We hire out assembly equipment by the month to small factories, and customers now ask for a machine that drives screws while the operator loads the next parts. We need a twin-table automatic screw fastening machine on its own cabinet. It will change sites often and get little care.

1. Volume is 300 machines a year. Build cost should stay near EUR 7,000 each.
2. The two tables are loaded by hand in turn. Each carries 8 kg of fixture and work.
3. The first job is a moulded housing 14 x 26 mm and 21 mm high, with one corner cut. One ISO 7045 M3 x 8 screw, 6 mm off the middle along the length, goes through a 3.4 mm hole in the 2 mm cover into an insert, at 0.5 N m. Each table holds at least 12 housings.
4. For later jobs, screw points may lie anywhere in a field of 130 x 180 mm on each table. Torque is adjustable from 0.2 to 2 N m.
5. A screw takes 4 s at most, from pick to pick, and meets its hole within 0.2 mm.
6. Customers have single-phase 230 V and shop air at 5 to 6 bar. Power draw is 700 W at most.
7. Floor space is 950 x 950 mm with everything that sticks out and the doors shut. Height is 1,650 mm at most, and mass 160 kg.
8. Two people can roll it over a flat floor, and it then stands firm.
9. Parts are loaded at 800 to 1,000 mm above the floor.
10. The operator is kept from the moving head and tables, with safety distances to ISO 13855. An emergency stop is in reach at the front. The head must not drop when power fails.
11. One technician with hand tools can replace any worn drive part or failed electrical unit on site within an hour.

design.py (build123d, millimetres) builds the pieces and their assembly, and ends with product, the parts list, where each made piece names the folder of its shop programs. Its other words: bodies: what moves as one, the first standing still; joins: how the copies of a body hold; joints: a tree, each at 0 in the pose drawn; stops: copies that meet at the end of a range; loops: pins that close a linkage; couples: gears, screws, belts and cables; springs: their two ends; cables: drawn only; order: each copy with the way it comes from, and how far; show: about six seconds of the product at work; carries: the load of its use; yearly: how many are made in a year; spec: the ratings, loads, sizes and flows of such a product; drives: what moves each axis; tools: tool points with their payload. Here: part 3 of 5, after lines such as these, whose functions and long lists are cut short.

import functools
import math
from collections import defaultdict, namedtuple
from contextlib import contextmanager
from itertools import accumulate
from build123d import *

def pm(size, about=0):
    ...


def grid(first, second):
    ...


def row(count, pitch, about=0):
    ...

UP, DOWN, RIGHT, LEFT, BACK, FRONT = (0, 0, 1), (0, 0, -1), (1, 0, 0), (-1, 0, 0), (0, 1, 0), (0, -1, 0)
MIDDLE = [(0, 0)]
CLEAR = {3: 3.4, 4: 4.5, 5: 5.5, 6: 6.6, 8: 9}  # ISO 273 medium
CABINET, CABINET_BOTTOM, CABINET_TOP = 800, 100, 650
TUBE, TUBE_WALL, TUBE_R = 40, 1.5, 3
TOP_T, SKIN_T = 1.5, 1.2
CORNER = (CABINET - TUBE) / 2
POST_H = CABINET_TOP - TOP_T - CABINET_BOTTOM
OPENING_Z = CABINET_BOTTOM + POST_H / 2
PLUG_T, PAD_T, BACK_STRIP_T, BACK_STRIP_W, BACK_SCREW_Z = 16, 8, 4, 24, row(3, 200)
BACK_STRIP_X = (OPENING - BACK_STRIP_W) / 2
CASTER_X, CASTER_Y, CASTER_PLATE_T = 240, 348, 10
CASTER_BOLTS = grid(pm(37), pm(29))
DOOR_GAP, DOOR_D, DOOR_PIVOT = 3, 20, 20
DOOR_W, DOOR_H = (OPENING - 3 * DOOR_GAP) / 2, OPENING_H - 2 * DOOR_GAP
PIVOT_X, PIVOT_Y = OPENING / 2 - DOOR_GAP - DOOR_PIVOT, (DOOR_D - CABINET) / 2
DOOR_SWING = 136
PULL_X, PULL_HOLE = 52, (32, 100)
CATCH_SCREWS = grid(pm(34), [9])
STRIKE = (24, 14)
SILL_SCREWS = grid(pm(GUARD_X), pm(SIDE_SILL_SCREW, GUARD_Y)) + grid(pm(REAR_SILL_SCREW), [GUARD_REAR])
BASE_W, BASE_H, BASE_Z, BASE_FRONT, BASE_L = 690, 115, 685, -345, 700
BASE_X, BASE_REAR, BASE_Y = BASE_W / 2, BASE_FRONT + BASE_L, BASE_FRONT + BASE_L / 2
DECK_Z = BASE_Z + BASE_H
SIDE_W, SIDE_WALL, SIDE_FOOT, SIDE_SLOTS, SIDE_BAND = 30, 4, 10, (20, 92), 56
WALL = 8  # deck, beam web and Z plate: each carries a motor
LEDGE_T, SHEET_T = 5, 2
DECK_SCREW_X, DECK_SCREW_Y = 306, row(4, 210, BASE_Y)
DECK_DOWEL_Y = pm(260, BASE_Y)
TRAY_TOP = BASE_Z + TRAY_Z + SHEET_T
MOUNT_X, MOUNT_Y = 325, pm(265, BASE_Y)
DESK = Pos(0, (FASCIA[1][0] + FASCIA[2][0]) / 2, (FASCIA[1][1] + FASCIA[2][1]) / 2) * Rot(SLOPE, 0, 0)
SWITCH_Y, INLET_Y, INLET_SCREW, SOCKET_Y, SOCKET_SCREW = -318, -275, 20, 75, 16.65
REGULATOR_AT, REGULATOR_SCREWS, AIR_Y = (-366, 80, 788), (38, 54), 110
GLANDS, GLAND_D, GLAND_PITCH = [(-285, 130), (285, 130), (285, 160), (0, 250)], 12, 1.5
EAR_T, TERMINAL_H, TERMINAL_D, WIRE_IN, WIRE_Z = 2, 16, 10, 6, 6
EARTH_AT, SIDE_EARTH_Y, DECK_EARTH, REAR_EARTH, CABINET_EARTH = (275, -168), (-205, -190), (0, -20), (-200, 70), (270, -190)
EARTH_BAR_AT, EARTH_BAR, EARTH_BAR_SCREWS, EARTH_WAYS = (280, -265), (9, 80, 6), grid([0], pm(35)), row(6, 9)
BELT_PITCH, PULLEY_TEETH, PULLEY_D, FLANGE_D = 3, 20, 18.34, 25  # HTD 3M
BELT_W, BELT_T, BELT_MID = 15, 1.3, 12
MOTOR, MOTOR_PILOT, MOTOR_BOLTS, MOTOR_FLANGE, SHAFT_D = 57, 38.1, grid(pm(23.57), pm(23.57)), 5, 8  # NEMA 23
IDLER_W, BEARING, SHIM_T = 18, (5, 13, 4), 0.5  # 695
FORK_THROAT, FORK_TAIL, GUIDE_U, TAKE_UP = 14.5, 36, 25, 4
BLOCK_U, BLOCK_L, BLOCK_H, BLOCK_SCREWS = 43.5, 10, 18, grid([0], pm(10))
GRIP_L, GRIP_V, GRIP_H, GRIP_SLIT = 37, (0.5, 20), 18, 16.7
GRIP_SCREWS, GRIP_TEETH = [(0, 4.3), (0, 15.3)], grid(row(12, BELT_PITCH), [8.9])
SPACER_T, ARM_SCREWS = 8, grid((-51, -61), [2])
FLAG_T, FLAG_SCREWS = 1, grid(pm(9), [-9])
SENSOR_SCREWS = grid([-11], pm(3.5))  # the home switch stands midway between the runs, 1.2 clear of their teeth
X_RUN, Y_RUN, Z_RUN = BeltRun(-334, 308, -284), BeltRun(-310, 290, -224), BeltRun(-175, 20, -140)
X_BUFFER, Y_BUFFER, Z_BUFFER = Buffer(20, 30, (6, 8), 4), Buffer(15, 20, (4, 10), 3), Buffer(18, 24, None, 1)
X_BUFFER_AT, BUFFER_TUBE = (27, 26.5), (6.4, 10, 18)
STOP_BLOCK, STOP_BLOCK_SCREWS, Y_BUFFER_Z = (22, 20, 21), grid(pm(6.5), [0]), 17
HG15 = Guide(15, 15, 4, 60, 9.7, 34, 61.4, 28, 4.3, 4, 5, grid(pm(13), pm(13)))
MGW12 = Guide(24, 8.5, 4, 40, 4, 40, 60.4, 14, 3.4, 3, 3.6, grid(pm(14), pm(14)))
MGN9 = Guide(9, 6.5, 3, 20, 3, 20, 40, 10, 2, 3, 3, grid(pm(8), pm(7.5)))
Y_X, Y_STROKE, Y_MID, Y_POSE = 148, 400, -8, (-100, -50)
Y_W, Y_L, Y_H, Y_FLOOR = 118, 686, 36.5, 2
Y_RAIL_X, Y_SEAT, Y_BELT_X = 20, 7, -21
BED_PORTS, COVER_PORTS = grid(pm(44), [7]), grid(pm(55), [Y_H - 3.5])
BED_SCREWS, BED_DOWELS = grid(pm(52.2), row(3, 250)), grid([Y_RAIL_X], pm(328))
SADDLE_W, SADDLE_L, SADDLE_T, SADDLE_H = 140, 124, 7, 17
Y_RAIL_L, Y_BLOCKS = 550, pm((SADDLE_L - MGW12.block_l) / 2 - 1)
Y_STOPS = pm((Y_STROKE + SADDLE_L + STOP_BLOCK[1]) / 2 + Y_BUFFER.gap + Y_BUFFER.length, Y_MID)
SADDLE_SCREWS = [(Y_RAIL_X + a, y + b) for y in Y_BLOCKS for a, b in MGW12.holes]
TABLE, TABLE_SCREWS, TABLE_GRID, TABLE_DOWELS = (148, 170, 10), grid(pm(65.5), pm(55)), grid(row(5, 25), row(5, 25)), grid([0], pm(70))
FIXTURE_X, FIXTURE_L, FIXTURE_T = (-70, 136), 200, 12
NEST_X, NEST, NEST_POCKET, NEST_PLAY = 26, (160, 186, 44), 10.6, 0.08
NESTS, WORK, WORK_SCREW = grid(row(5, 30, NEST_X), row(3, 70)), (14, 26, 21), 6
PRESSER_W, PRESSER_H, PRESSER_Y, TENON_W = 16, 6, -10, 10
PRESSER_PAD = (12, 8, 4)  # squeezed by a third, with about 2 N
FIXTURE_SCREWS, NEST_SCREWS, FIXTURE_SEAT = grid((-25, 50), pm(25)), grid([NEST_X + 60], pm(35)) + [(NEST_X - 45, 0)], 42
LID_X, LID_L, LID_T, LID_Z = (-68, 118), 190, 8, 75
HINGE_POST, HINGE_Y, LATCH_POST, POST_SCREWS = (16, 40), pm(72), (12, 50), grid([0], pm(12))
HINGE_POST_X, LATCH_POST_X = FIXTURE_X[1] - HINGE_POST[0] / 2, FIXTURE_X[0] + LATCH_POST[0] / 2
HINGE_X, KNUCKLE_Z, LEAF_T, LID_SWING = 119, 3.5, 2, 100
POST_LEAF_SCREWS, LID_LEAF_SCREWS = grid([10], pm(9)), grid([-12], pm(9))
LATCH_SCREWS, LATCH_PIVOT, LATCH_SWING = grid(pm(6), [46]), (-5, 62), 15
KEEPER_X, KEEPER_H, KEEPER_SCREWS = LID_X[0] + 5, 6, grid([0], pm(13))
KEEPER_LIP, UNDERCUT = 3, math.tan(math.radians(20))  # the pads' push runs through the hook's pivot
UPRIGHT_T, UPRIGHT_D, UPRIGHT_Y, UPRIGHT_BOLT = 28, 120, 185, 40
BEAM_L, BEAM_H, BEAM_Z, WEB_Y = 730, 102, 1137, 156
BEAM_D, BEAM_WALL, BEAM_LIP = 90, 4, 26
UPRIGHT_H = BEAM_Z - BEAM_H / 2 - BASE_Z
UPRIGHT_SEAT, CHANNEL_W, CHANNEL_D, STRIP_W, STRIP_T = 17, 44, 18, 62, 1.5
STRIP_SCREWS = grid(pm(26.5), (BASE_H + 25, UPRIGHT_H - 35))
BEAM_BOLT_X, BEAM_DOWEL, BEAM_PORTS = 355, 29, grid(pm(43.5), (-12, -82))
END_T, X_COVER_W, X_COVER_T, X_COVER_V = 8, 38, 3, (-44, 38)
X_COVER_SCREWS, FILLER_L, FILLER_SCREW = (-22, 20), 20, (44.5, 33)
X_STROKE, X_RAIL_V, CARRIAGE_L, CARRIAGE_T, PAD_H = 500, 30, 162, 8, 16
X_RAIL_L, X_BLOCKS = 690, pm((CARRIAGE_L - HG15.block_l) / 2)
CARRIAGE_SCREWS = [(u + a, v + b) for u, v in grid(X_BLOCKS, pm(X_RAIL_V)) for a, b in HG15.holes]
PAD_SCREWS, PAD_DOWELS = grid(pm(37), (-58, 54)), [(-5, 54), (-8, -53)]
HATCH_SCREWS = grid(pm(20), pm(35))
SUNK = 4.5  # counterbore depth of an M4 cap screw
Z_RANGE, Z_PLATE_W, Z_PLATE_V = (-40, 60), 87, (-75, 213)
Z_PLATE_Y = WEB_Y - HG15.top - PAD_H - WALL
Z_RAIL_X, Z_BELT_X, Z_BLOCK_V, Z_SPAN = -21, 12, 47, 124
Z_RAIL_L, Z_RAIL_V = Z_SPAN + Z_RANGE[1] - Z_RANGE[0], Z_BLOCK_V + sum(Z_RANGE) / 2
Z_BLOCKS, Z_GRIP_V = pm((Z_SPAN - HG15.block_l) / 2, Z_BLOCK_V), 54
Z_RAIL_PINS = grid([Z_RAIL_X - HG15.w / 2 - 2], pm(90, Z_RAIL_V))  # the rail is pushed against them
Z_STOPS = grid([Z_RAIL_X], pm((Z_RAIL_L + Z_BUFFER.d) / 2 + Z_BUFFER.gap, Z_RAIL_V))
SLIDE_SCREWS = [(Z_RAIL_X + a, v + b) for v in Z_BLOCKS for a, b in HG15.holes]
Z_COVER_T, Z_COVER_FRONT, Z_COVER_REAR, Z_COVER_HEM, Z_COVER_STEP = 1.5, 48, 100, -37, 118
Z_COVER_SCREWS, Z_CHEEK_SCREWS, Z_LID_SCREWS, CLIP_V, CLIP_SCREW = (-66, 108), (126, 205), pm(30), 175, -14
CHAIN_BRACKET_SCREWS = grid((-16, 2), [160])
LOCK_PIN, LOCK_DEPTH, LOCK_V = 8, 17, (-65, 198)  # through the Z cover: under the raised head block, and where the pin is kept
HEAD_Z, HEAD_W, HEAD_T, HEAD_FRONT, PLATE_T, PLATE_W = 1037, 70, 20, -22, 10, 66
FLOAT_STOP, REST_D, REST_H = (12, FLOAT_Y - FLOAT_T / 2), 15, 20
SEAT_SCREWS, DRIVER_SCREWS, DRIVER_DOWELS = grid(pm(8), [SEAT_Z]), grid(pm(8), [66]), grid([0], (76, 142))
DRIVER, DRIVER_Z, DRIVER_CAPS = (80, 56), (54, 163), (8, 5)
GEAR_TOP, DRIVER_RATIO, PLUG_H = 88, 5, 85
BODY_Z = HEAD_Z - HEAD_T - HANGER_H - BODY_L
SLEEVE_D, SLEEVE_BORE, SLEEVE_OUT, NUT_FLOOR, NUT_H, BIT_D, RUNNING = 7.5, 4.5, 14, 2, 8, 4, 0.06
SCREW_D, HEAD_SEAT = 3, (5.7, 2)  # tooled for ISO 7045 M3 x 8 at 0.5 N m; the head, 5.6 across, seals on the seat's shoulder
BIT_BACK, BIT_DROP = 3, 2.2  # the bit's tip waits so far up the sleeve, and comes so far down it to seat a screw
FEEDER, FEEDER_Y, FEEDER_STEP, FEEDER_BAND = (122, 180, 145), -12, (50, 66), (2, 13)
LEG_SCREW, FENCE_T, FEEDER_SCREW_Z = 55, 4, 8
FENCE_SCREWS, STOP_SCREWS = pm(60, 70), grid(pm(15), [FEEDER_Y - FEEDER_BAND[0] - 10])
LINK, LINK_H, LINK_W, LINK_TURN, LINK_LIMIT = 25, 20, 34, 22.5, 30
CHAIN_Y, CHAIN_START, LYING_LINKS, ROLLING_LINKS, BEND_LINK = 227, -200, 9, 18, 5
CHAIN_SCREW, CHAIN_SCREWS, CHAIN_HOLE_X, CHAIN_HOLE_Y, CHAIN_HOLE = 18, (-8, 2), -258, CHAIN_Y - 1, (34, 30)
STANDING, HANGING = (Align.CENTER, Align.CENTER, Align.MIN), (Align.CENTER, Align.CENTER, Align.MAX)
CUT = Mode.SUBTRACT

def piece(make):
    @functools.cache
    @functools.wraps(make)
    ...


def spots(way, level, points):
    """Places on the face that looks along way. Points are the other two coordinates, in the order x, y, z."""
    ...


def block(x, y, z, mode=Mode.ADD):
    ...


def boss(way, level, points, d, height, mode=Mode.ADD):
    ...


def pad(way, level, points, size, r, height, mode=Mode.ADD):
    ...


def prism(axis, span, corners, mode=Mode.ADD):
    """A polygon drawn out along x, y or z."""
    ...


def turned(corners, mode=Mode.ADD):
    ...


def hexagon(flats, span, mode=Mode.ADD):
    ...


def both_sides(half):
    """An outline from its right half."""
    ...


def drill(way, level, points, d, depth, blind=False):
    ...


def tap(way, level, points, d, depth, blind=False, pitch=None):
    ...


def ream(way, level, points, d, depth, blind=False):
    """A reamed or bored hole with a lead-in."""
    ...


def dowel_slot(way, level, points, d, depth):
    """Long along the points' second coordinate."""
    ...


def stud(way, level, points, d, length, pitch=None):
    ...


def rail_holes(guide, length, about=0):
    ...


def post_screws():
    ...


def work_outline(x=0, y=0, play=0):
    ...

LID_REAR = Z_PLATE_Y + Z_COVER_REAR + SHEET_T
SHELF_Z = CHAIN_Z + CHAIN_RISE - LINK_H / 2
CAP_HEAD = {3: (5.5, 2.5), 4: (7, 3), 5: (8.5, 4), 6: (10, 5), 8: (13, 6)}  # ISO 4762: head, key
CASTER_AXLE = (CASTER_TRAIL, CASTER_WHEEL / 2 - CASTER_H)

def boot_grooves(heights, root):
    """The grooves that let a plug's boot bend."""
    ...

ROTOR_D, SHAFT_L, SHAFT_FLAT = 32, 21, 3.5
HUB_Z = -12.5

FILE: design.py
@piece
def make_belt(run):
    """A cut length, threaded round the pulley and through the fork; its two ends meet in the grip."""
    with BuildPart() as p:  # the teeth and the butt are left off
        with BuildSketch(Pos((run.motor + run.idler) / 2, 0, BELT_MID)):
            SlotCenterToCenter(run.idler - run.motor, PULLEY_D + 2 * BELT_T)
            SlotCenterToCenter(run.idler - run.motor, PULLEY_D, mode=CUT)
        extrude(amount=BELT_W / 2, both=True)
    return p.part


def rail_section(guide, play=0):
    w, h, groove = guide.w / 2 + play, guide.h + play, guide.h * 0.7
    return both_sides([(w, 0), (w, groove - 1.2), (w - 1.2, groove), (w, groove + 1.2), (w, h)])


@piece
def make_rail(name, length):
    guide = GUIDES[name]
    holes = grid(rail_holes(guide, length), [0])
    with BuildPart() as p:
        prism("x", pm(length / 2), rail_section(guide))
        drill(UP, guide.h, holes, CLEAR[guide.screw], guide.h)
        drill(UP, guide.h, holes, CAP_HEAD[guide.screw][0] + 0.5, guide.h - guide.seat)
    return p.part


@piece
def make_rail_block(name):
    guide = GUIDES[name]
    with BuildPart() as p:
        block(pm(guide.block_l / 2 - 7), pm(guide.block_w / 2), (guide.under, guide.top))
        block(pm(guide.block_l / 2), pm(guide.block_w / 2 - 0.4), (guide.under, guide.top - 0.6))
        prism("x", pm(guide.block_l / 2), rail_section(guide, 0.03), CUT)
        tap(UP, guide.top, guide.holes, guide.block_screw, guide.thread)
    return p.part


GUIDES = {"HG15": HG15, "MGW12": MGW12, "MGN9": MGN9}


@piece
def make_float_rest():
    with BuildPart() as p:
        turned([(0, 0), (REST_D / 2, 0), (REST_D / 2, REST_H, 1), (0, REST_H)])
        stud(DOWN, 0, MIDDLE, 4, 10)
    return p.part


@piece
def make_stud_buffer(buffer):
    with BuildPart() as p:
        turned([(0, 0), (buffer.d / 2, 0), (buffer.d / 2, buffer.length, 1), (0, buffer.length)])
        stud(DOWN, 0, MIDDLE, *buffer.stud)
    return p.part


SENSOR_FOOT = 3


@piece
def make_home_switch():
    with BuildPart() as p:
        block((-15, 4), pm(6.7), (0, SENSOR_FOOT))
        block(pm(4), pm(6.7), (0, 16))
        block(pm(4), pm(2.5), (5, 16), CUT)
        drill(UP, SENSOR_FOOT, SENSOR_SCREWS, 3.2, SENSOR_FOOT)
    return p.part


CHAIN_WEB = LINK_H / 2 + 0.3


def chain_pins(reach):
    """The inner cheeks of a link, with their pins at the origin."""
    for way in (FRONT, BACK):
        s = way[1]
        boss(way, s * (LINK_W / 2 - 4), MIDDLE, LINK_H - 0.2, 1.9)
        boss(way, s * (LINK_W / 2 - 4), MIDDLE, 6, 3.6)
        block((0, reach), (s * (LINK_W / 2 - 4), s * (LINK_W / 2 - 2.1)), pm(LINK_H / 2 - 0.3))


def chain_eyes(x, reach):
    """The outer cheeks of a link, with their eyes at x."""
    for way in (FRONT, BACK):
        s = way[1]
        boss(way, s * (LINK_W / 2 - 2), [(x, 0)], LINK_H - 0.2, 2)
        block((x - reach, x), (s * (LINK_W / 2 - 2), s * LINK_W / 2), pm(LINK_H / 2 - 0.3))
        block((x - reach, x - CHAIN_WEB), (s * (LINK_W / 2 - 4), s * LINK_W / 2), pm(LINK_H / 2))
        boss(way, s * (LINK_W / 2 - 2), [(x, 0)], 6.3, 2, CUT)


def chain_comb(s):
    """The teeth of an end bracket, to which the cables are tied."""
    for y in row(4, 6.5):
        block((s * 24, s * 31), pm(1.5, y), (s * (LINK_H / 2 - EAR_T), s * LINK_H / 2))


@piece
def make_chain_link():
    with BuildPart() as p:
        chain_pins(LINK / 2)
        chain_eyes(LINK, LINK - CHAIN_WEB)
        for s in pm(1):
            block((4, LINK - CHAIN_WEB), pm(LINK_W / 2 - 3), (s * (LINK_H / 2 - 2), s * LINK_H / 2))
    return p.part


@piece
def make_chain_anchor():
    with BuildPart() as p:
        chain_eyes(0, 24)
        block((-24, -CHAIN_WEB), pm(LINK_W / 2), (-LINK_H / 2, EAR_T - LINK_H / 2))
        chain_comb(-1)
        drill(DOWN, -LINK_H / 2, grid([-CHAIN_SCREW], CHAIN_SCREWS), CLEAR[4], EAR_T)
    return p.part


@piece
def make_chain_head():
    with BuildPart() as p:
        chain_pins(24)
        block((CHAIN_WEB, 24), pm(LINK_W / 2 - 2.1), (LINK_H / 2 - EAR_T, LINK_H / 2))
        chain_comb(1)
        drill(UP, LINK_H / 2, grid([CHAIN_SCREW], CHAIN_SCREWS), CLEAR[4], EAR_T)
    return p.part


@piece
def make_lock_pin():
    """Its head stands on z = 0, the outside of the Z cover."""
    grip = Z_PLATE_W + 2 * Z_COVER_T
    with BuildPart() as p:
        boss(DOWN, 0, MIDDLE, LOCK_PIN, grip + 6)
        boss(UP, 0, MIDDLE, 14, 12)
        boss(RIGHT, -4.6, [(0, -grip - 1.5)], 2.5, 9.2)  # the two balls, behind the far side
    return p.part


CLIP_OUT = 19


@piece
def make_cable_clip():
    with BuildPart() as p:
        block((-EAR_T, 0), pm(4), (-19, 1))
        block((-10, 0), pm(4), pm(1))
        boss(BACK, -4, [(-CLIP_OUT, 0)], 20, 8)
        boss(BACK, -4, [(-CLIP_OUT, 0)], 17, 8, CUT)
        drill(LEFT, -EAR_T, [(0, CLIP_SCREW)], CLEAR[3], EAR_T)
    return p.part


# Bought screwdriver, on the bit's axis; heights from the head block's top

CHUCK_Z, NOSE_Z = 4, 20


def driver_outline(inset=0):
    x, y = DRIVER[0] / 2 - inset, DRIVER[1] / 2 - inset
    return both_sides([(x - 5, -y), (x, 5 - y), (x, y - 5), (x - 5, y)])


@piece
def make_driver_shell():
    with BuildPart() as p:
        prism("z", DRIVER_Z, driver_outline())
        prism("z", DRIVER_Z, driver_outline(2.5), CUT)
        block(pm(13), (20, DRIVER[1] / 2), DRIVER_Z)
        tap(BACK, DRIVER[1] / 2, SEAT_SCREWS + DRIVER_SCREWS, 4, 8)
        ream(BACK, DRIVER[1] / 2, DRIVER_DOWELS[:1], 4, 5, blind=True)
        dowel_slot(BACK, DRIVER[1] / 2, DRIVER_DOWELS[1:], 4, 5)
    return p.part


@piece
def make_driver_top():
    top = DRIVER_Z[1] + DRIVER_CAPS[1]
    with BuildPart() as p:
        prism("z", (DRIVER_Z[1], top), driver_outline())
        turned([(r, top + z) for r, z in ((0, 0), (8, 0), (8, 8), (10, 8), (10, 16), (8, 16), (8, 50), (6.5, 54), (5, PLUG_H), (0, PLUG_H))])
        hexagon(17, (top, top + 4))
        boot_grooves(row(6, 4.5, top + 68), 4.2)
        corners = grid(pm(DRIVER[0] / 2 - 7), pm(DRIVER[1] / 2 - 7))  # four sunk screws
        boss(UP, top, corners, 6.5, -2.5, CUT)
        boss(UP, top - 2.5, corners, 5.5, 2.3)
        with BuildSketch(*spots(UP, top, corners)):
            RegularPolygon(1.25, 6, major_radius=False)
        extrude(amount=-2, mode=CUT)
    return p.part


@piece
def make_driver_bottom():
    with BuildPart() as p:
        prism("z", (DRIVER_Z[0] - DRIVER_CAPS[0], DRIVER_Z[0]), driver_outline())
        boss(DOWN, DRIVER_Z[0], MIDDLE, 28, DRIVER_CAPS[0], CUT)
    return p.part


@piece
def make_driver_gearbox():
    with BuildPart() as p:
        turned([(5.05, NOSE_Z), (12, NOSE_Z), (12, 28), (14, 28), (14, DRIVER_Z[0]), (19, DRIVER_Z[0]), (19, GEAR_TOP), (15, GEAR_TOP), (15, 70), (5.05, 70)])
    return p.part


@piece
def make_driver_motor():
    with BuildPart() as p:  # with its encoder
        pad(UP, GEAR_TOP, MIDDLE, (40, 40), 4, 58)
        boss(UP, GEAR_TOP + 58, MIDDLE, 32, 12)
        boss(UP, GEAR_TOP, MIDDLE, 6.1, 56, CUT)
        boss(UP, GEAR_TOP + 7, MIDDLE, 20.6, 42, CUT)
    return p.part


@piece
def make_driver_rotor():
    with BuildPart() as p:
        boss(UP, GEAR_TOP - 9, MIDDLE, 6, 64)
        boss(UP, GEAR_TOP + 7.2, MIDDLE, 20, 41.6)
    return p.part


@piece
def make_driver_board():
    with BuildPart() as p:
        block((28, 29.6), pm(DRIVER[1] / 2 - 2.5), (DRIVER_Z[0], DRIVER_Z[0] + 90))
        pad(LEFT, 28, grid(pm(10), (85, 120)), (12, 12), 0.5, 2)
    return p.part


@piece
def make_driver_spindle():
    with BuildPart() as p:
        turned([(BIT_D / 2, CHUCK_Z), (6, CHUCK_Z), (8, CHUCK_Z + 4), (8, NOSE_Z - 0.2), (5, NOSE_Z - 0.2), (5, 70.2), (14, 70.2), (14, GEAR_TOP - 9.5), (0, GEAR_TOP - 9.5), (0, NOSE_Z + 7), (1.53, NOSE_Z + 7), (1.53, NOSE_Z + 4), (BIT_D / 2, NOSE_Z + 4)])
        block((1.55, 3), pm(2), (NOSE_Z - 4, NOSE_Z + 4))  # drives the bit's flat
    return p.part


@piece
def make_bit():
    tip = BODY_Z - SLEEVE_OUT + BIT_BACK - HEAD_Z
    with BuildPart() as p:
        turned([(0, tip), (0.5, tip), (1.5, tip + 2), (1.5, tip + 18), (BIT_D / 2, tip + 20), (BIT_D / 2, NOSE_Z + 4), (0, NOSE_Z + 4)])
        block((1.55, 3), pm(2), (NOSE_Z - 4, NOSE_Z + 5), CUT)
        for x, y in grid(pm(1.4), pm(1.4)):
            block(pm(1, x), pm(1, y), (tip, tip + 5), CUT)
    return p.part


ELBOW_OUT, ELBOW_H = 11, 10


@piece
def make_hose_elbow():
    with BuildPart() as p:
        boss(LEFT, 0, MIDDLE, 6, ELBOW_OUT)
        boss(UP, -5, [(-ELBOW_OUT, 0)], 9, ELBOW_H + 5)
        stud(RIGHT, 0, MIDDLE, 3, 3)
        boss(LEFT, 3, MIDDLE, 1.6, ELBOW_OUT + 3, CUT)
        boss(UP, -1, [(-ELBOW_OUT, 0)], 4, ELBOW_H + 1, CUT)
    return p.part


# Bought screw feeder, from the middle of its lower front edge

FEEDER_SIDE = [(0, 0), (FEEDER[1], 0), (FEEDER[1], FEEDER[2]), (FEEDER_STEP[0] + 12, FEEDER[2]), (FEEDER_STEP[0], FEEDER[2] - 10), FEEDER_STEP, (0, FEEDER_STEP[1], 3)]
FEEDER_HALF, PICK_T, DISC_D, TRACK_W = FEEDER[0] / 2 - 2, 3, 28, SCREW_D + 0.2
DISC_Y, PICK_SCREWS = DISC_D / 2 - FEEDER_Y - 1.5, grid(pm(9), [FEEDER_STEP[1] - 21])


@piece
def make_feeder_body():
    step, low = FEEDER_STEP
    with BuildPart() as p:
        prism("x", pm(FEEDER_HALF), FEEDER_SIDE)
        prism("y", (step + 20, FEEDER[1] - 30), both_sides([(14, 50), (52, 85), (52, FEEDER[2])]), CUT)  # hopper
        block(pm(7), (step, step + 20), (low, low + 16), CUT)
        block(pm(4), (DISC_Y + DISC_D / 2 + 0.5, FEEDER[1] - 30), (48, low + PICK_T))  # vibrating track
        block(pm(TRACK_W / 2), (DISC_Y, FEEDER[1] - 30), (low - 10, low + PICK_T), CUT)
        block(pm(48), (6, FEEDER[1] - 6), (0, 44), CUT)  # room of the motors and cam
        heads = grid(row(3, 27), [19])
        boss(FRONT, 0, heads, 8, 2)
        with BuildSketch(*spots(FRONT, -2, heads)):
            RegularPolygon(1.5, 6, major_radius=False)
        extrude(amount=-1.8, mode=CUT)
        block(pm(FEEDER[0] / 2), (-FEEDER_BAND[0], 0), (0, FEEDER_BAND[1]))
        pad(FRONT, 0, [(-36, 6)], (13, 3), 1.4, FEEDER_BAND[0], CUT)
        block(pm(FEEDER_HALF), pm(0.5, step), pm(0.4, low + 3), CUT)  # seam of the front cover
        tap(FRONT, 0, PICK_SCREWS, 3, 5)
        pad(FRONT, step, [(17, low + 9), (30, low + 20)], (11, 12), 2, 9)
        for way in (LEFT, RIGHT):
            tap(way, way[0] * FEEDER_HALF, [(y - FEEDER_Y, FEEDER_SCREW_Z) for y in FENCE_SCREWS], 4, 8)
    return p.part


@piece
def make_feeder_side():
    with BuildPart() as p:
        prism("x", pm(1), FEEDER_SIDE)
        drill(RIGHT, 1, [(y - FEEDER_Y, FEEDER_SCREW_Z) for y in FENCE_SCREWS] + grid(row(5, 14, 125), row(3, 14, 70)), CLEAR[4], 2)
    return p.part


@piece
def make_feeder_lid():
    with BuildPart() as p:
        block(pm(FEEDER_HALF - 2), (FEEDER_STEP[0] + 16, FEEDER[1] - 26), (FEEDER[2], FEEDER[2] + 1.5))
        block((25, 45), (FEEDER[1] - 28, FEEDER[1] - 10), (FEEDER[2], FEEDER[2] + 4))
    return p.part


@piece
def make_feeder_pick_plate():
    low = FEEDER_STEP[1]
    with BuildPart() as p:
        block(pm(20), (-3, DISC_Y + DISC_D / 2 - 3), (low, low + PICK_T))
        boss(UP, low, [(0, DISC_Y)], DISC_D + 0.6, PICK_T, CUT)
        pad(FRONT, 0, [(0, low - 13)], (30, 28), 2, 3)
        block(pm(5), (-3, 0), (low - 14, low), CUT)
        drill(FRONT, -3, PICK_SCREWS, CLEAR[3], 3)
        drill(FRONT, -3, grid(pm(10), [low - 8]), 3, 3)
    return p.part


@piece
def make_feeder_disc():
    with BuildPart() as p:
        Cylinder(DISC_D / 2, PICK_T, align=STANDING)
        with PolarLocations(DISC_D / 2 - 1, 4):
            Box(TRACK_W + 1, TRACK_W, 2 * PICK_T, mode=CUT)
    return p.part


@piece
def make_feeder_sensor():
    with BuildPart() as p:
        pad(UP, 0, MIDDLE, (9, 12), 1, 5)
    return p.part


@piece
def make_feeder_counter():
    with BuildPart() as p:
        pad(UP, 0, MIDDLE, (42, 35), 2, 1)
        boss(UP, 1, grid((-14, -3, 13), [-10]), 6, 1)
    return p.part


# Bought fixture fittings, and the work

@piece
def make_hinge_leaf():
    """The knuckle's axis is y."""
    with BuildPart() as p:
        block((2, 16), pm(15), (-KNUCKLE_Z, LEAF_T - KNUCKLE_Z))
        boss(BACK, -15, MIDDLE, 6.4, 30)
        block(pm(3.6), pm(7.1), pm(KNUCKLE_Z), CUT)
        boss(BACK, -15, MIDDLE, 3, 30)
        drill(UP, LEAF_T - KNUCKLE_Z, POST_LEAF_SCREWS, CLEAR[3], LEAF_T)
        with Locations(*[Rot(0, LID_SWING, 0) * Pos(-4, y, -KNUCKLE_Z) for y in pm(11.5)]):
            Box(6, 7, 4, align=STANDING)  # the open lid leans on these
    return p.part


@piece
def make_hinge_flap():
    with BuildPart() as p:
        block((-18, -7.5), pm(15), (-KNUCKLE_Z, LEAF_T - KNUCKLE_Z))
        block((-8, -1), pm(7), (-3, LEAF_T - KNUCKLE_Z))
        boss(BACK, -7, MIDDLE, 6.4, 14)
        boss(BACK, -7, MIDDLE, 3.1, 14, CUT)
        drill(UP, LEAF_T - KNUCKLE_Z, LID_LEAF_SCREWS, CLEAR[3], LEAF_T)
    return p.part


@piece
def make_latch_base():
    with BuildPart() as p:
        block((-EAR_T, 0), pm(12), (41, 66))
        for y in pm(10):
            block((-8, 0), pm(2, y), (57, 66))
        boss(BACK, -12, [LATCH_PIVOT], 2.5, 24)
        drill(LEFT, -EAR_T, LATCH_SCREWS, CLEAR[3], EAR_T)
    return p.part


@piece
def make_latch_hook():
    top = LID_Z + LID_T + KEEPER_LIP + 0.3  # room for the sheet's tolerance, which the pads take up
    with BuildPart() as p:
        prism("y", pm(7.9), [(-7.5, 58), (-3.2, 58), (-2.4, 66), (-1, 70), (-1, top + 3 * UNDERCUT), (5, top - 3 * UNDERCUT), (5, top + 0.5), (-1, top + 7),
                             (-6, top + 3), (-12, top + 5), (-13, top + 2), (-7.5, top - 7)])
        boss(BACK, -12, [LATCH_PIVOT], 2.6, 24, CUT)
    return p.part


@piece
def make_latch_keeper():
    with BuildPart() as p:
        pad(UP, 0, MIDDLE, (10, 35), 1, KEEPER_H)
        prism("y", pm(8.5), [(-5, KEEPER_LIP), (0, KEEPER_LIP - 5 * UNDERCUT), (5, KEEPER_LIP), (5, KEEPER_H), (-5, KEEPER_H)], CUT)
        drill(UP, KEEPER_H, KEEPER_SCREWS, CLEAR[3], KEEPER_H)
    return p.part


@piece
def make_presser_pad():
    with BuildPart() as p:
        Box(*PRESSER_PAD, align=HANGING)
    return p.part


@piece
def make_workpiece():
    with BuildPart() as p:  # its cover and its body with a threaded insert are drawn as one
        prism("z", (0, WORK[2]), work_outline())
        drill(UP, WORK[2], [(0, WORK_SCREW)], CLEAR[SCREW_D], 2)
        tap(UP, WORK[2] - 2, [(0, WORK_SCREW)], SCREW_D, 8)
    return p.part


# Putting it together. Each call notes a copy's place, its body and its step in the order.
# Screws on moving bodies, and those of rails, stops, motors and pulleys, go in with medium threadlocker, except into plastics.
# The tension screws have a nylon patch (DIN 267-28), so that they stay set and can be set again.

PLACES, BODIES = defaultdict(list), defaultdict(list, frame=[])
JOINS, JOINTS, STOPS, COUPLES, DRIVES, SPRINGS, LOOPS, STEPS = [], [], [], [], [], [], [], [[]]
WORLD = Location()


def frame(origin, z, x):
    return Location(Plane(origin, x_dir=x, z_dir=z))


def point(place, *local):
    return [round(c, 3) for c in (place * Pos(*(local or (0, 0, 0)))).position]


def toward(place, way):
    return [round(c, 5) for c in (place * Pos(*way)).position - place.position]


def copy_of(name, place, body="frame"):
    PLACES[name].append(place)
    BODIES[body].append(f"{name}-{len(PLACES[name])}")
    return BODIES[body][-1]


def step(names, way, travel, **more):
    STEPS[-1].append({"put": names, "from": list(way), "travel": travel, **more} if STEPS[-1] else {"put": names})
    return names


def put(name, places, way=UP, travel=60, body="frame", **more):
    if isinstance(places, Location):
        return step([copy_of(name, places, body)], way, travel, **more)[0]
    return step([copy_of(name, place, body) for place in places], way, travel, **more)


def led_in(name, place, *path, body="frame"):
    STEPS[-1].append({"put": [copy_of(name, place, body)], "path": [list(at) for at in accumulate(map(Vector, path))]})


def unit(parts, way=UP, travel=60):
    return step([copy_of(*part) for part in parts], way, travel)


def screws(name, place, way, level, points, body="frame"):
    return put(name, [place * spot for spot in spots(way, level, points)], toward(place, way), float(name.rpartition("x")[2]) + 1, body)


def join(how, first, *others):
    JOINS.extend([first, other, how] for other in others)


def dowels(size, into, place, way, level, points, body="frame"):
    """Pressed in from the side that looks along way, until their inner ends lie at level."""
    join("press", into, *put("Dowel " + size, [place * spot for spot in spots(way, level, points)], toward(place, way), 35, body))


def clinch(size, sheet, place, way, level, points, body="frame", kind="Clinch nut"):
    nuts = put(f"{kind} M{size}", [place * spot for spot in spots(way, level, points)], toward(place, way), 10, body)
    join("press", sheet, *nuts)  # the sheet flows into an undercut in the shank, as with the studs and standoffs


def earth_stud(sheet, face, t=SHEET_T):
    """On a bare spot of the sheet. The lead's ring lug under the nut is left off"""
    join("press", sheet, put("Earth stud", face * Pos(0, 0, -t), toward(face, DOWN), 15))
    put("Toothed washer", face, toward(face, UP), 15)
    put("Nut M4", face * Pos(0, 0, SHIM_T), toward(face, UP), 15)


def earth_screws(way, level, points):
    put("Toothed washer", spots(way, level, points), way, 10)
    screws("Button screw M4x6", WORLD, way, level + way[2] * SHIM_T, points)


def joint(name, kind, on, at, axis, span=None, **more):
    JOINTS.append({"name": name, "type": kind, "on": on, "moves": name, "at": list(at), "axis": list(axis), **({"range": list(span)} if span else {}), **more})


def stop(name, at, first, second):
    STOPS.append({"joint": name, "at": at, "between": [first, second]})


@contextmanager
def group(name, way, travel, then=None):
    """Built aside. It would leave along way, and then by a second move if one is given."""
    STEPS.append([])
    yield
    steps = STEPS.pop()
    STEPS[-1].append({"group": name, "steps": steps})
    off = Vector(way) * travel
    STEPS[-1].append({"put": ["@" + name], **({"path": [list(off), list(off + then)]} if then else {"from": list(way), "travel": travel})})


CABINET_BACK = frame((0, CABINET / 2 - TUBE_R - SKIN_T, OPENING_Z), BACK, RIGHT)

def build_cabinet():
    low, high = pm((POST_H - TUBE) / 2, OPENING_Z)
    posts = put("Cabinet post", [Pos(x, y, CABINET_BOTTOM) for x, y in ((-CORNER, -CORNER), (CORNER, -CORNER), (CORNER, CORNER), (-CORNER, CORNER))])
    for post, plug in zip(posts, put("Foot plug", PLACES["Cabinet post"], DOWN, 30)):
        join("weld", post, plug)  # all cabinet welds are MIG, ground flush
    sills, heads = [], []
    for k in range(4):
        side = Rot(0, 0, 90 * k + 180) * Pos(0, CORNER, 0)
        if k:
            sills.append(put("Bottom rail", side * Pos(0, 0, low), toward(side, BACK)))
            heads.append(put("Top rail", side * Pos(0, 0, high), toward(side, BACK)))
        else:
            sills.append(put("Door rail", Pos(0, -CORNER, low), FRONT))
            heads.append(put("Door rail", Pos(0, -CORNER, high) * Rot(0, 180, 0), FRONT))
        for rail in (sills[k], heads[k]):
            join("weld", rail, posts[k], posts[(k + 1) % 4])
    bearers = put("Bottom rail", [Pos(x, 0, low) * Rot(0, 0, 90) for x in pm(CASTER_X)], DOWN)
    casters = []
    for bearer, x in zip(bearers, pm(CASTER_X)):
        join("weld", bearer, sills[0], sills[2])
        for k, y in zip((0, 2), pm(CASTER_Y)):
            casters.append(Pos(x, y, CABINET_BOTTOM - CASTER_PLATE_T))
            join("weld", put("Caster plate", casters[-1], DOWN, 30), bearer, sills[k])
    join("weld", put("Cabinet floor", Pos(0, 0, low + TUBE / 2), UP, 100), sills[1], sills[3])
    for x, post in zip(pm(BACK_STRIP_X), (posts[3], posts[2])):
        join("weld", put("Back strip", CABINET_BACK * Pos(x, 0, -BACK_STRIP_T), BACK, 30), post)
    for k in (1, 3):
        side = Rot(0, 0, 90 * k) * frame((0, TUBE_R + SKIN_T - CABINET / 2, OPENING_Z), FRONT, RIGHT)
        join("weld", put("Cabinet panel", side, toward(side, UP), 30), sills[k], heads[k])
    for x, y in grid(pm(MOUNT_X), MOUNT_Y):
        join("weld", put("Mount pad", Pos(x, y, CABINET_TOP - TOP_T - PAD_T) * Rot(0, 0, 180 * (x < 0)), UP, 20), heads[1 if x > 0 else 3])
    with group("cabinet top", UP, 50):
        top = put("Cabinet top", Pos(0, 0, CABINET_TOP - TOP_T))
        clinch(5, top, WORLD, DOWN, CABINET_TOP - TOP_T, SILL_SCREWS)
        earth_stud(top, Pos(*CABINET_EARTH, CABINET_TOP), TOP_T)
    join("weld", top, *heads)
    for k, (place, swivel) in enumerate(zip(casters, (-8, -90, 12, -90))):
        fork, body = place * Rot(0, 0, swivel), f"caster {k + 1}"
        joint(body, "hinge", "frame", point(place), UP)
        unit([("Caster top", place), ("Braked fork" if k in (0, 3) else "Caster fork", fork, body), ("Caster wheel", fork * spots(BACK, 0, [CASTER_AXLE])[0], body + " wheel")], DOWN, 30)
        joint(body + " wheel", "hinge", body, point(PLACES["Caster wheel"][-1]), toward(fork, BACK))
        for bolt in CASTER_BOLTS:
            led_in("Hex bolt M8x12", place * spots(DOWN, -3, [bolt])[0], (0, 0, -12.5), (2 * bolt[0], 2 * bolt[1], 0))
    for k, (x, y) in enumerate(grid(pm(CORNER), pm(CORNER))):
        with group(f"foot {k + 1}", DOWN, 40):
            unit([("Foot pad", Pos(x, y, 0)), ("Foot stem", Pos(x, y, 0))])
            put("Foot locknut", Pos(x, y, CABINET_BOTTOM - 8), UP, 45)
    catches = []
    for rail in PLACES["Door rail"]:
        catches.append(put("Door catch", rail * Pos(0, 0, TUBE / 2), toward(rail, UP), 20))
        screws("Tapping screw 2.9x9.5", rail, UP, TUBE / 2 + EAR_T, CATCH_SCREWS)
    for name, s, post in (("Left door", -1, posts[0]), ("Right door", 1, posts[1])):
        body, pivot = name.lower(), [(s * PIVOT_X, PIVOT_Y)]
        place = frame((s * PIVOT_X, -CABINET / 2, OPENING_Z), BACK, (s, 0, 0))
        flanges = list(zip((UP, DOWN), pm(DOOR_H / 2 - SKIN_T, OPENING_Z)))
        put("Door spacer", spots(UP, low + TUBE / 2, pivot) + spots(DOWN, high - TUBE / 2, pivot), FRONT, 30)
        with group(body, FRONT, 40):
            door = put(name, place, body=body)
            for way, z in flanges:
                join("weld", door, *put("Pivot block", spots(way, z, pivot), BACK, 25, body))
            corners = grid([s * ((DOOR_GAP + STRIKE[0]) / 2 + SKIN_T)], [z + way[2] * STRIKE[1] / 2 for way, z in flanges])
            strikes = put("Door strike", spots(BACK, DOOR_D - SHEET_T - CABINET / 2, corners), BACK, 10, body)
            join("weld", door, *strikes)
            if s > 0:
                join("snap", put("Door pull", place * Pos(PULL_X - PIVOT_X, 0, 0), FRONT, 25, body), door)
        for way, z in flanges:
            led_in("Door pivot", spots(way, z + way[2] * PAD_T, pivot)[0], (0, 0, 19 * way[2]), (-s * 60, CABINET + 20, 0), body=body)
        joint(body, "hinge", "frame", (*pivot[0], OPENING_Z), (0, 0, s), (0, DOOR_SWING))
        stop(body, 0, strikes[0], catches[0])
        stop(body, DOOR_SWING, door, post)


def belt_set(axis, on, wall, run, grip_u, carriage_w, motor, belt, sense, **drive):
    """Motor, idler, tensioner, belt, grip and home switch of one axis. sense: 1 if the axis counts along u."""
    out, along, rotor, idler = toward(wall, UP), toward(wall, RIGHT), axis + " motor", axis + " idler"
    flange, wheel = wall * Pos(run.motor, 0, -WALL), wall * Pos(run.idler, 0, BELT_MID)
    with group(rotor, toward(wall, DOWN), 120):
        by = unit([(motor, flange, on), (motor + " rotor", flange, rotor)])
        pulley = put("Pulley", wall * Pos(run.motor, 0, BELT_MID), out, 25, rotor)
        for way, tip in ((RIGHT, SHAFT_FLAT), (BACK, SHAFT_D / 2)):
            put("Set screw", wall * Pos(run.motor, 0, BELT_MID) * spots(way, tip + 4, [(0, HUB_Z)])[0], toward(wall, way), 8, rotor)
    screws("Cap screw M4x12", flange, DOWN, -MOTOR_FLANGE, MOTOR_BOLTS, on)
    with group(idler, out, 40):
        idler_wheel = put("Idler wheel", wheel, body=idler)
        for end in (wheel, wheel * Rot(180, 0, 0)):
            seat = end * Pos(0, 0, IDLER_W / 2 - BEARING[2])
            outer, _ = unit([("Bearing outer ring", seat, idler), ("Bearing inner ring", seat, on)], toward(end, UP), 10)
            if end is wheel:
                put("Bearing spacer", wheel * Pos(0, 0, BEARING[2] - IDLER_W / 2), toward(wall, DOWN), 20, on)
            put("Idler shim", end * Pos(0, 0, IDLER_W / 2), toward(end, UP), 10, on)
            join("press", outer, idler_wheel)
        fork = put("Idler fork", wall * Pos(run.idler, 0, 0), along, 30, on)
        join("press", put("Dowel 5x24", wall * Pos(run.idler, 0, 0), out, 30, on), fork)
    put("Shoulder screw", wall * Pos(run.idler + GUIDE_U, 0, 0), out, 40, on)
    anchor = wall * Pos(run.idler + BLOCK_U, 0, 0)
    put("Tension block", anchor, out, 40, on)
    screws("Cap screw M4x25", anchor, UP, BLOCK_H, BLOCK_SCREWS, on)
    screws("Cap screw M4x20", anchor, RIGHT, BLOCK_L / 2, [(0, BELT_MID)], on)
    sensor = wall * Pos(run.sensor, 0, 0)
    join("press", put("Wire grommet", sensor * spots(DOWN, -WALL, MIDDLE)[0], toward(wall, DOWN), 10, on), {"x": "Beam-1", "z": "Z plate-1"}.get(axis, "Deck-1"))
    put("Home switch", sensor, out, 40, on)
    screws("Cap screw M3x10", sensor, UP, SENSOR_FOOT, SENSOR_SCREWS, on)
    spaced = carriage_w == HG15.top
    grip = wall * Pos(grip_u, 0, carriage_w - SPACER_T * spaced)
    with group(axis + " grip", out, 40):
        belt_grip = put("Belt grip", grip, body=axis)
        put("Home flag", grip * spots(FRONT, GRIP_V[0], MIDDLE)[0], toward(wall, FRONT), 10, axis)
        screws("Button screw M3x5", grip, FRONT, GRIP_V[0] - FLAG_T, FLAG_SCREWS, axis)
    belt = copy_of(belt, wall, on)
    STEPS[-1].append({"put": [belt], "in_place": "threaded"})
    if spaced:
        put("Grip arm" if axis == "x" else "Grip spacer", grip, out, 30, axis)
    if axis == "x":
        screws("Cap screw M4x12", grip, UP, SPACER_T - SUNK, GRIP_SCREWS, axis)
    joint(rotor, "hinge", on, point(flange), out)
    joint(idler, "hinge", on, point(wheel), out)
    COUPLES.append({"follows": rotor, "drive": axis, "ratio": -sense * 360 / (PULLEY_TEETH * BELT_PITCH), "between": [pulley, belt_grip], "belt": belt})
    COUPLES.append({"follows": idler, "drive": rotor, "between": [idler_wheel, pulley], "belt": belt})
    DRIVES.append({"joint": axis, "by": by, **drive})


def guide_way(name, block_name, guide, length, seat, blocks, screw, on, body, enter=RIGHT):
    """A rail along the seat's x, with its blocks run on from one end."""
    put(name, seat, toward(seat, UP), 40, on)
    screws(screw, seat, UP, guide.seat, grid(rail_holes(guide, length), [0]), on)
    return put(block_name, [seat * Pos(u, 0, 0) for u in blocks], toward(seat, enter), length, body)


def to_buffers(stroke, buffer):
    """All that an axis can do; the controller's limits are the stroke itself."""
    return stroke[0] - buffer.gap, stroke[1] + buffer.gap


Y_WALLS = [frame((x + Y_BELT_X, 0, DECK_Z), UP, FRONT) for x in pm(Y_X)]
X_WALL = frame((0, WEB_Y, BEAM_Z), FRONT, RIGHT)
Z_FACE = frame((0, Z_PLATE_Y, BEAM_Z), FRONT, RIGHT)
Z_WALL = frame((Z_BELT_X, Z_PLATE_Y, BEAM_Z), FRONT, DOWN)
TABLE_Z = DECK_Z + Y_SEAT + MGW12.top + SADDLE_H + TABLE[2]
TRAY = Pos(0, 0, TRAY_TOP)
PANEL = Pos(0, BASE_FRONT, BASE_Z) * DESK
RIGHT_BAND = frame((BASE_X, 0, BASE_Z + SIDE_BAND), RIGHT, BACK)
HEAD = Pos(0, 0, HEAD_Z)
PENDANT_AT = Pos(279, -350, DECK_Z) * Rot(0, 0, -5)
WALL_PLUG_AT = frame((370, 200, 15), LEFT, BACK)
FERRITE_AT = (412, INLET_Y + 10, 640)


def build_base():
    sides = [put(name, Pos(x, 0, BASE_Z)) for name, x in zip(("Left side", "Right side"), pm(BASE_X))]
    earth_screws(UP, BASE_Z + SIDE_FOOT, grid(pm(MOUNT_X), SIDE_EARTH_Y[:1]))
    earth_screws(DOWN, BASE_Z, [(MOUNT_X, SIDE_EARTH_Y[1])])
    for side, x in zip(sides, pm(DECK_SCREW_X)):
        dowels("4x10", side, WORLD, UP, DECK_Z - WALL - LEDGE_T, grid([x], DECK_DOWEL_Y))
    put("Deck", Pos(0, 0, DECK_Z))
    bar = Pos(*EARTH_BAR_AT, DECK_Z - WALL)
    put("Earth bar", bar, DOWN, 20)
    screws("Button screw M4x12", bar, DOWN, -EARTH_BAR[2], EARTH_BAR_SCREWS)
    earth_screws(DOWN, DECK_Z - WALL, [DECK_EARTH])
    screws("Cap screw M6x12", WORLD, DOWN, DECK_Z - WALL - LEDGE_T, grid(pm(DECK_SCREW_X), DECK_SCREW_Y))
    put("Cable gland", spots(DOWN, DECK_Z - WALL, GLANDS), DOWN, 15)
    join("glue", sides[0], *put("Side grommet", spots(RIGHT, SIDE_WALL - BASE_X, [(UPRIGHT_Y, BASE_Z + SIDE_BAND)]), RIGHT, 20))
    join("snap", put("Hose grommet", spots(LEFT, -BASE_X, [(AIR_Y, BASE_Z + SIDE_BAND)])[0], LEFT, 15), sides[0])
    for side, s in zip(sides, pm(1)):
        out = (s, 0, 0)
        place = frame((s * BASE_X, UPRIGHT_Y, BASE_Z), (-s, 0, 0), UP)
        put("Double slot nut", spots(out, s * BASE_X, [(UPRIGHT_Y, BASE_Z + z) for z in SIDE_SLOTS]), BACK, 240)
        upright = put("Upright", place, out)
        screws("Cap screw M8x25", place, DOWN, -UPRIGHT_SEAT, grid(SIDE_SLOTS, pm(UPRIGHT_BOLT)))
        for dowel in put("Dowel 6x30", [place * spot for spot in spots(DOWN, SIDE_WALL, grid([SIDE_BAND], pm(UPRIGHT_BOLT)))], out, 35):
            join("press", dowel, upright)
        dowels("4x16", upright, WORLD, UP, BASE_Z + UPRIGHT_H - 12, [(s * BEAM_BOLT_X, UPRIGHT_Y + BEAM_DOWEL)])
        put("Upright cover", place * Pos(0, 0, -STRIP_T), (-s, 0, 0), 10)
        screws("Button screw M3x8", place, UP, 0, [(h, y) for y, h in STRIP_SCREWS])


def build_y_unit(axis, x, pose, wall):
    bed = Pos(x, 0, DECK_Z)
    seat = bed * Pos(Y_RAIL_X, Y_MID, Y_SEAT) * Rot(0, 0, 90)
    saddle = bed * Pos(0, pose, Y_SEAT + MGW12.top)
    span = to_buffers(pm(Y_STROKE / 2, Y_MID - pose), Y_BUFFER)
    joint(axis, "slide", "frame", point(saddle), BACK, span)
    dowels("6x16", "Deck-1", bed, UP, -WALL, BED_DOWELS)
    put("Y bed", bed)
    screws("Cap screw M4x10", bed, UP, Y_FLOOR, BED_SCREWS)
    guide_way("Y rail", "Y block", MGW12, Y_RAIL_L, seat, [pose - Y_MID + y for y in Y_BLOCKS], "Cap screw M4x10", "frame", axis)
    buffers = []
    for y, turn in zip(Y_STOPS, (180, 0)):
        end = bed * Pos(Y_RAIL_X, y, Y_SEAT) * Rot(0, 0, turn)
        with group(f"{axis} stop {len(buffers) + 1}", UP, 40):
            put("Stop block", end)
            buffers.append(put("Y buffer", end * spots(FRONT, -STOP_BLOCK[1] / 2, [(0, Y_BUFFER_Z)])[0], toward(end, FRONT), 15))
        screws("Cap screw M5x35", end, UP, STOP_BLOCK[2], STOP_BLOCK_SCREWS)
    belt_set(axis, "frame", wall, Y_RUN, -pose, Y_SEAT + MGW12.top, "Stepper", "Y belt", -1, rated=100, peak=200, speed=800)
    plate = put("Saddle", saddle, body=axis)
    for at, buffer in zip(span, buffers):
        stop(axis, at, plate, buffer)
    screws("Cap screw M3x10", saddle, UP, SADDLE_T, SADDLE_SCREWS, axis)
    screws("Cap screw M4x16", saddle, UP, SADDLE_T, [(Y_BELT_X + v, -u) for u, v in GRIP_SCREWS], axis)
    put("Y cover", bed, UP, 40)
    for way in (FRONT, BACK):
        cap = bed * frame((0, way[1] * Y_L / 2, 0), way, (-way[1], 0, 0))
        put("Y cap", cap, way, 20)
        screws("Button screw M4x10", cap, UP, SHEET_T, BED_PORTS)
        screws("Button screw M3x8", cap, UP, SHEET_T, COVER_PORTS)
    table = put("Table", saddle * Pos(0, 0, SADDLE_H), body=axis)
    top = Pos(x, pose, TABLE_Z)
    screws("Cap screw M4x12", top, UP, -SUNK, TABLE_SCREWS, axis)
    dowels("6x30", table, top, UP, -9, TABLE_DOWELS, axis)


def build_fixture(axis, x, pose, loaded):
    top, lid, latch = Pos(x, pose, TABLE_Z) * Rot(0, 0, 180 * (x < 0)), axis + " lid", axis + " latch"
    floor = top * Pos(0, 0, FIXTURE_T)
    with group(axis + " fixture", UP, 20):
        put("Fixture plate", top, body=axis)
        nest = put("Nest", floor, body=axis)
        put("Hinge post", [floor * Pos(HINGE_POST_X, y, 0) for y in HINGE_Y], body=axis)
        post = put("Latch post", floor * Pos(LATCH_POST_X, 0, 0), body=axis)
        screws("Cap screw M4x20", top, DOWN, SUNK, post_screws() + NEST_SCREWS, axis)
    screws("Cap screw M5x50", top, UP, FIXTURE_SEAT, FIXTURE_SCREWS, axis)
    if loaded:
        for work in put("Workpiece", [floor * Pos(*at, NEST[2] - NEST_POCKET) for at in NESTS], UP, 20, axis):
            join("rests", work, nest)
    with group(lid, UP, 20):
        plate = put("Fixture lid", top * Pos(0, 0, LID_Z), body=lid)
        roots = [top * Pos(x, y + PRESSER_Y, LID_Z) for x, y in NESTS]
        pressers = put("Presser", [root * frame((0, LID_T / 2, 0), FRONT, RIGHT) for root in roots], DOWN, 15, lid)
        join("glue", plate, *pressers)  # solvent cement
        for presser, soft in zip(pressers, put("Presser pad", [root * Pos(0, 0, -PRESSER_H) for root in roots], DOWN, 10, lid)):
            join("glue", presser, soft)
        keeper = top * Pos(KEEPER_X, 0, LID_Z + LID_T)
        put("Latch keeper", keeper, UP, 10, lid)
        screws("Button screw M3x12", keeper, UP, KEEPER_H, KEEPER_SCREWS, lid)
    for y in HINGE_Y:
        knuckle = top * Pos(HINGE_X, y, LID_Z + LID_T + KNUCKLE_Z)
        leaves = unit([("Hinge leaf", knuckle, axis), ("Hinge flap", knuckle, lid)], UP, 20)
        screws("Button screw M3x10", knuckle, UP, LEAF_T - KNUCKLE_Z, POST_LEAF_SCREWS, axis)
        screws("Button screw M3x10", knuckle, UP, LEAF_T - KNUCKLE_Z, LID_LEAF_SCREWS, lid)
    side = top * Pos(FIXTURE_X[0], 0, 0)
    catch = unit([("Latch base", side, axis), ("Latch hook", side, latch)], UP, 50)
    screws("Button screw M3x8", side, LEFT, -EAR_T, LATCH_SCREWS, axis)
    # The latch's own spring shuts it; that spring is not drawn
    joint(latch, "hinge", axis, point(side, LATCH_PIVOT[0], 0, LATCH_PIVOT[1]), toward(top, FRONT), (0, LATCH_SWING), holds_by=catch)
    joint(lid, "hinge", axis, point(knuckle), toward(top, BACK), (0, LID_SWING), after={latch: LATCH_SWING})
    stop(lid, 0, plate, post)
    stop(lid, LID_SWING, plate, leaves[0])


def build_bridge():
    carriage, bolts = X_WALL * Pos(0, 0, HG15.top), grid(pm(BEAM_BOLT_X), pm(UPRIGHT_BOLT, UPRIGHT_Y))
    span = to_buffers(pm(X_STROKE / 2), X_BUFFER)
    joint("x", "slide", "frame", point(carriage), RIGHT, span)
    beam = put("Beam", X_WALL)
    screws("Cap screw M8x20", WORLD, UP, BEAM_Z - BEAM_H / 2 + BEAM_WALL, [b for b in bolts if b[1] > WEB_Y])
    for v in pm(X_RAIL_V):
        guide_way("X rail", "Rail block", HG15, X_RAIL_L, X_WALL * Pos(0, v, 0), X_BLOCKS, "Cap screw M4x16", "frame", "x")
    screws("Cap screw M8x20", WORLD, UP, BEAM_Z - BEAM_H / 2 + BEAM_WALL - 1, [b for b in bolts if b[1] < WEB_Y])
    for x, y in bolts:
        join("snap", put("Hole plug" if y > WEB_Y else "Lip plug", Pos(x, y, BEAM_Z + BEAM_H / 2), UP, 10), beam)
    join("glue", beam, put("Beam grommet", Pos(CHAIN_HOLE_X, CHAIN_HOLE_Y, BEAM_Z + BEAM_H / 2), UP, 20))
    belt_set("x", "frame", X_WALL, X_RUN, 0, HG15.top, "Stepper", "X belt", 1, rated=100, peak=200, speed=800)
    hatch = X_WALL * spots(DOWN, -BEAM_D, [(X_RUN.motor, 0)])[0]
    put("Motor hatch", hatch, BACK, 20)
    screws("Button screw M3x5", hatch, UP, STRIP_T, HATCH_SCREWS)
    plate = put("X carriage", carriage, FRONT, body="x")
    screws("Cap screw M4x8", carriage, UP, CARRIAGE_T - SUNK, CARRIAGE_SCREWS, "x")
    screws("Cap screw M4x10", carriage, UP, CARRIAGE_T - SUNK, ARM_SCREWS, "x")
    dowels("4x16", plate, carriage, UP, PAD_H - 9, PAD_DOWELS, "x")
    for way, at in zip((LEFT, RIGHT), span):
        s = way[0]
        with group("left beam end" if s < 0 else "right beam end", way, 40):
            put("Beam end", X_WALL * frame((s * (BEAM_L + END_T) / 2 - END_T / 2, 0, 0), RIGHT, BACK))
            stop("x", at, plate, put("X buffer", X_WALL * spots((-s, 0, 0), s * BEAM_L / 2, [X_BUFFER_AT])[0], (-s, 0, 0), 15))
        screws("Button screw M5x16", X_WALL, way, s * (BEAM_L / 2 + END_T), BEAM_PORTS)
        put("Slot filler", X_WALL * spots((-s, 0, 0), s * BEAM_L / 2, [FILLER_SCREW])[0], UP, 20)
        screws("Button screw M4x16", X_WALL, way, s * (BEAM_L / 2 + END_T), [FILLER_SCREW])
    put("Beam cover", X_WALL * Pos(0, 0, X_COVER_W), FRONT, 20)
    screws("Button screw M4x10", X_WALL, UP, X_COVER_W + X_COVER_T, grid(pm((BEAM_L + END_T) / 2), X_COVER_SCREWS))


def build_z_unit():
    slide, seat = Z_FACE * Pos(0, 0, HG15.top), Z_FACE * Pos(Z_RAIL_X, Z_RAIL_V, 0) * Rot(0, 0, 90)
    span = to_buffers(Z_RANGE, Z_BUFFER)
    # Z has its whole stroke clear of feeder and fixtures; over them the taught points limit it.
    joint("z", "slide", "x", point(slide), UP, span, after={"y1": Y_MID - Y_STROKE / 2 - Y_POSE[0], "x": -Y_X})
    dowels("4x10", put("Z plate", Z_FACE, FRONT, body="x"), Z_FACE, UP, -7, Z_RAIL_PINS, "x")
    screws("Button screw M5x16", Z_FACE, UP, 0, PAD_SCREWS, "x")
    blocks = guide_way("Z rail", "Rail block", HG15, Z_RAIL_L, seat, [v - Z_RAIL_V for v in Z_BLOCKS], "Cap screw M4x16", "x", "z")
    ends = [Z_FACE * spot for spot in spots(UP, 0, Z_STOPS)]
    tubes = put("Buffer tube", ends, FRONT, 30, "x")
    screws("Cap screw M6x25", Z_FACE, UP, BUFFER_TUBE[2], Z_STOPS, "x")
    for at, rail_block, tube, buffer in zip(span, blocks, tubes, put("Buffer", ends, FRONT, 30, "x")):
        join("press", buffer, tube)  # stretched over the tube and the screw's head
        stop("z", at, rail_block, buffer)
    belt_set("z", "x", Z_WALL, Z_RUN, -Z_GRIP_V, HG15.top, "Brake stepper", "Z belt", -1, rated=80, peak=120, speed=400, brake=True)
    put("Z slide", slide, FRONT, body="z")
    screws("Cap screw M4x14", slide, UP, PLATE_T, SLIDE_SCREWS, "z")
    screws("Cap screw M4x25", slide, UP, PLATE_T, [(Z_BELT_X + v, Z_GRIP_V - u) for u, v in GRIP_SCREWS], "z")
    guard = Pos(0, Z_PLATE_Y, BEAM_Z + Z_PLATE_V[0] - SHEET_T)
    put("Z guard", guard, DOWN, 40, "x")
    screws("Button screw M3x8", guard, DOWN, 0, grid(Z_LID_SCREWS, [WALL / 2]), "x")
    put("Z cover", Z_FACE * Pos(0, 0, Z_COVER_FRONT), FRONT, 160, "x")
    side = Z_PLATE_W / 2 + Z_COVER_T
    for way in (LEFT, RIGHT):
        put("Z cheek", frame((way[0] * (side - Z_COVER_T / 2) - Z_COVER_T / 2, Z_PLATE_Y, BEAM_Z), RIGHT, BACK), way, 20, "x")
        heights = Z_COVER_SCREWS + Z_CHEEK_SCREWS + (CLIP_V + CLIP_SCREW,) * (way == RIGHT)
        screws("Button screw M3x6", Z_FACE, way, way[0] * side, grid(heights, [-WALL / 2]), "x")
    kept = frame((side, Z_PLATE_Y - Z_COVER_FRONT + LOCK_DEPTH, BEAM_Z + LOCK_V[1]), RIGHT, BACK)
    join("snap", put("Lock pin", kept, RIGHT, 110, "x"), "Z cover-1")
    clip = Pos(-side, Z_PLATE_Y + WALL / 2, BEAM_Z + CLIP_V)
    put("Cable clip", clip, LEFT, 20, "x")
    screws("Button screw M3x8", clip, LEFT, -EAR_T, [(0, CLIP_SCREW)], "x")
    lid = Pos(0, LID_REAR, BEAM_Z + Z_PLATE_V[1] + SHEET_T)
    with group("z lid", BACK, 160):
        clinch(4, put("Z lid", lid, body="x"), Pos(0, LID_REAR, BEAM_Z), FRONT, -SHEET_T, CHAIN_BRACKET_SCREWS, "x", "Hard clinch nut")
    screws("Button screw M3x8", lid, UP, 0, grid(Z_LID_SCREWS, [Z_PLATE_Y + WALL / 2 - LID_REAR]), "x")
    with group("chain bracket", BACK, 20):
        bracket = put("Chain bracket", Pos(0, LID_REAR, SHELF_Z), body="x")
        clinch(4, bracket, Pos(0, CHAIN_Y, SHELF_Z), DOWN, -SHEET_T, grid([-CHAIN_SCREW], CHAIN_SCREWS), "x", "Hard clinch nut")
    screws("Button screw M4x6", Pos(0, LID_REAR, BEAM_Z), BACK, SHEET_T, CHAIN_BRACKET_SCREWS, "x")
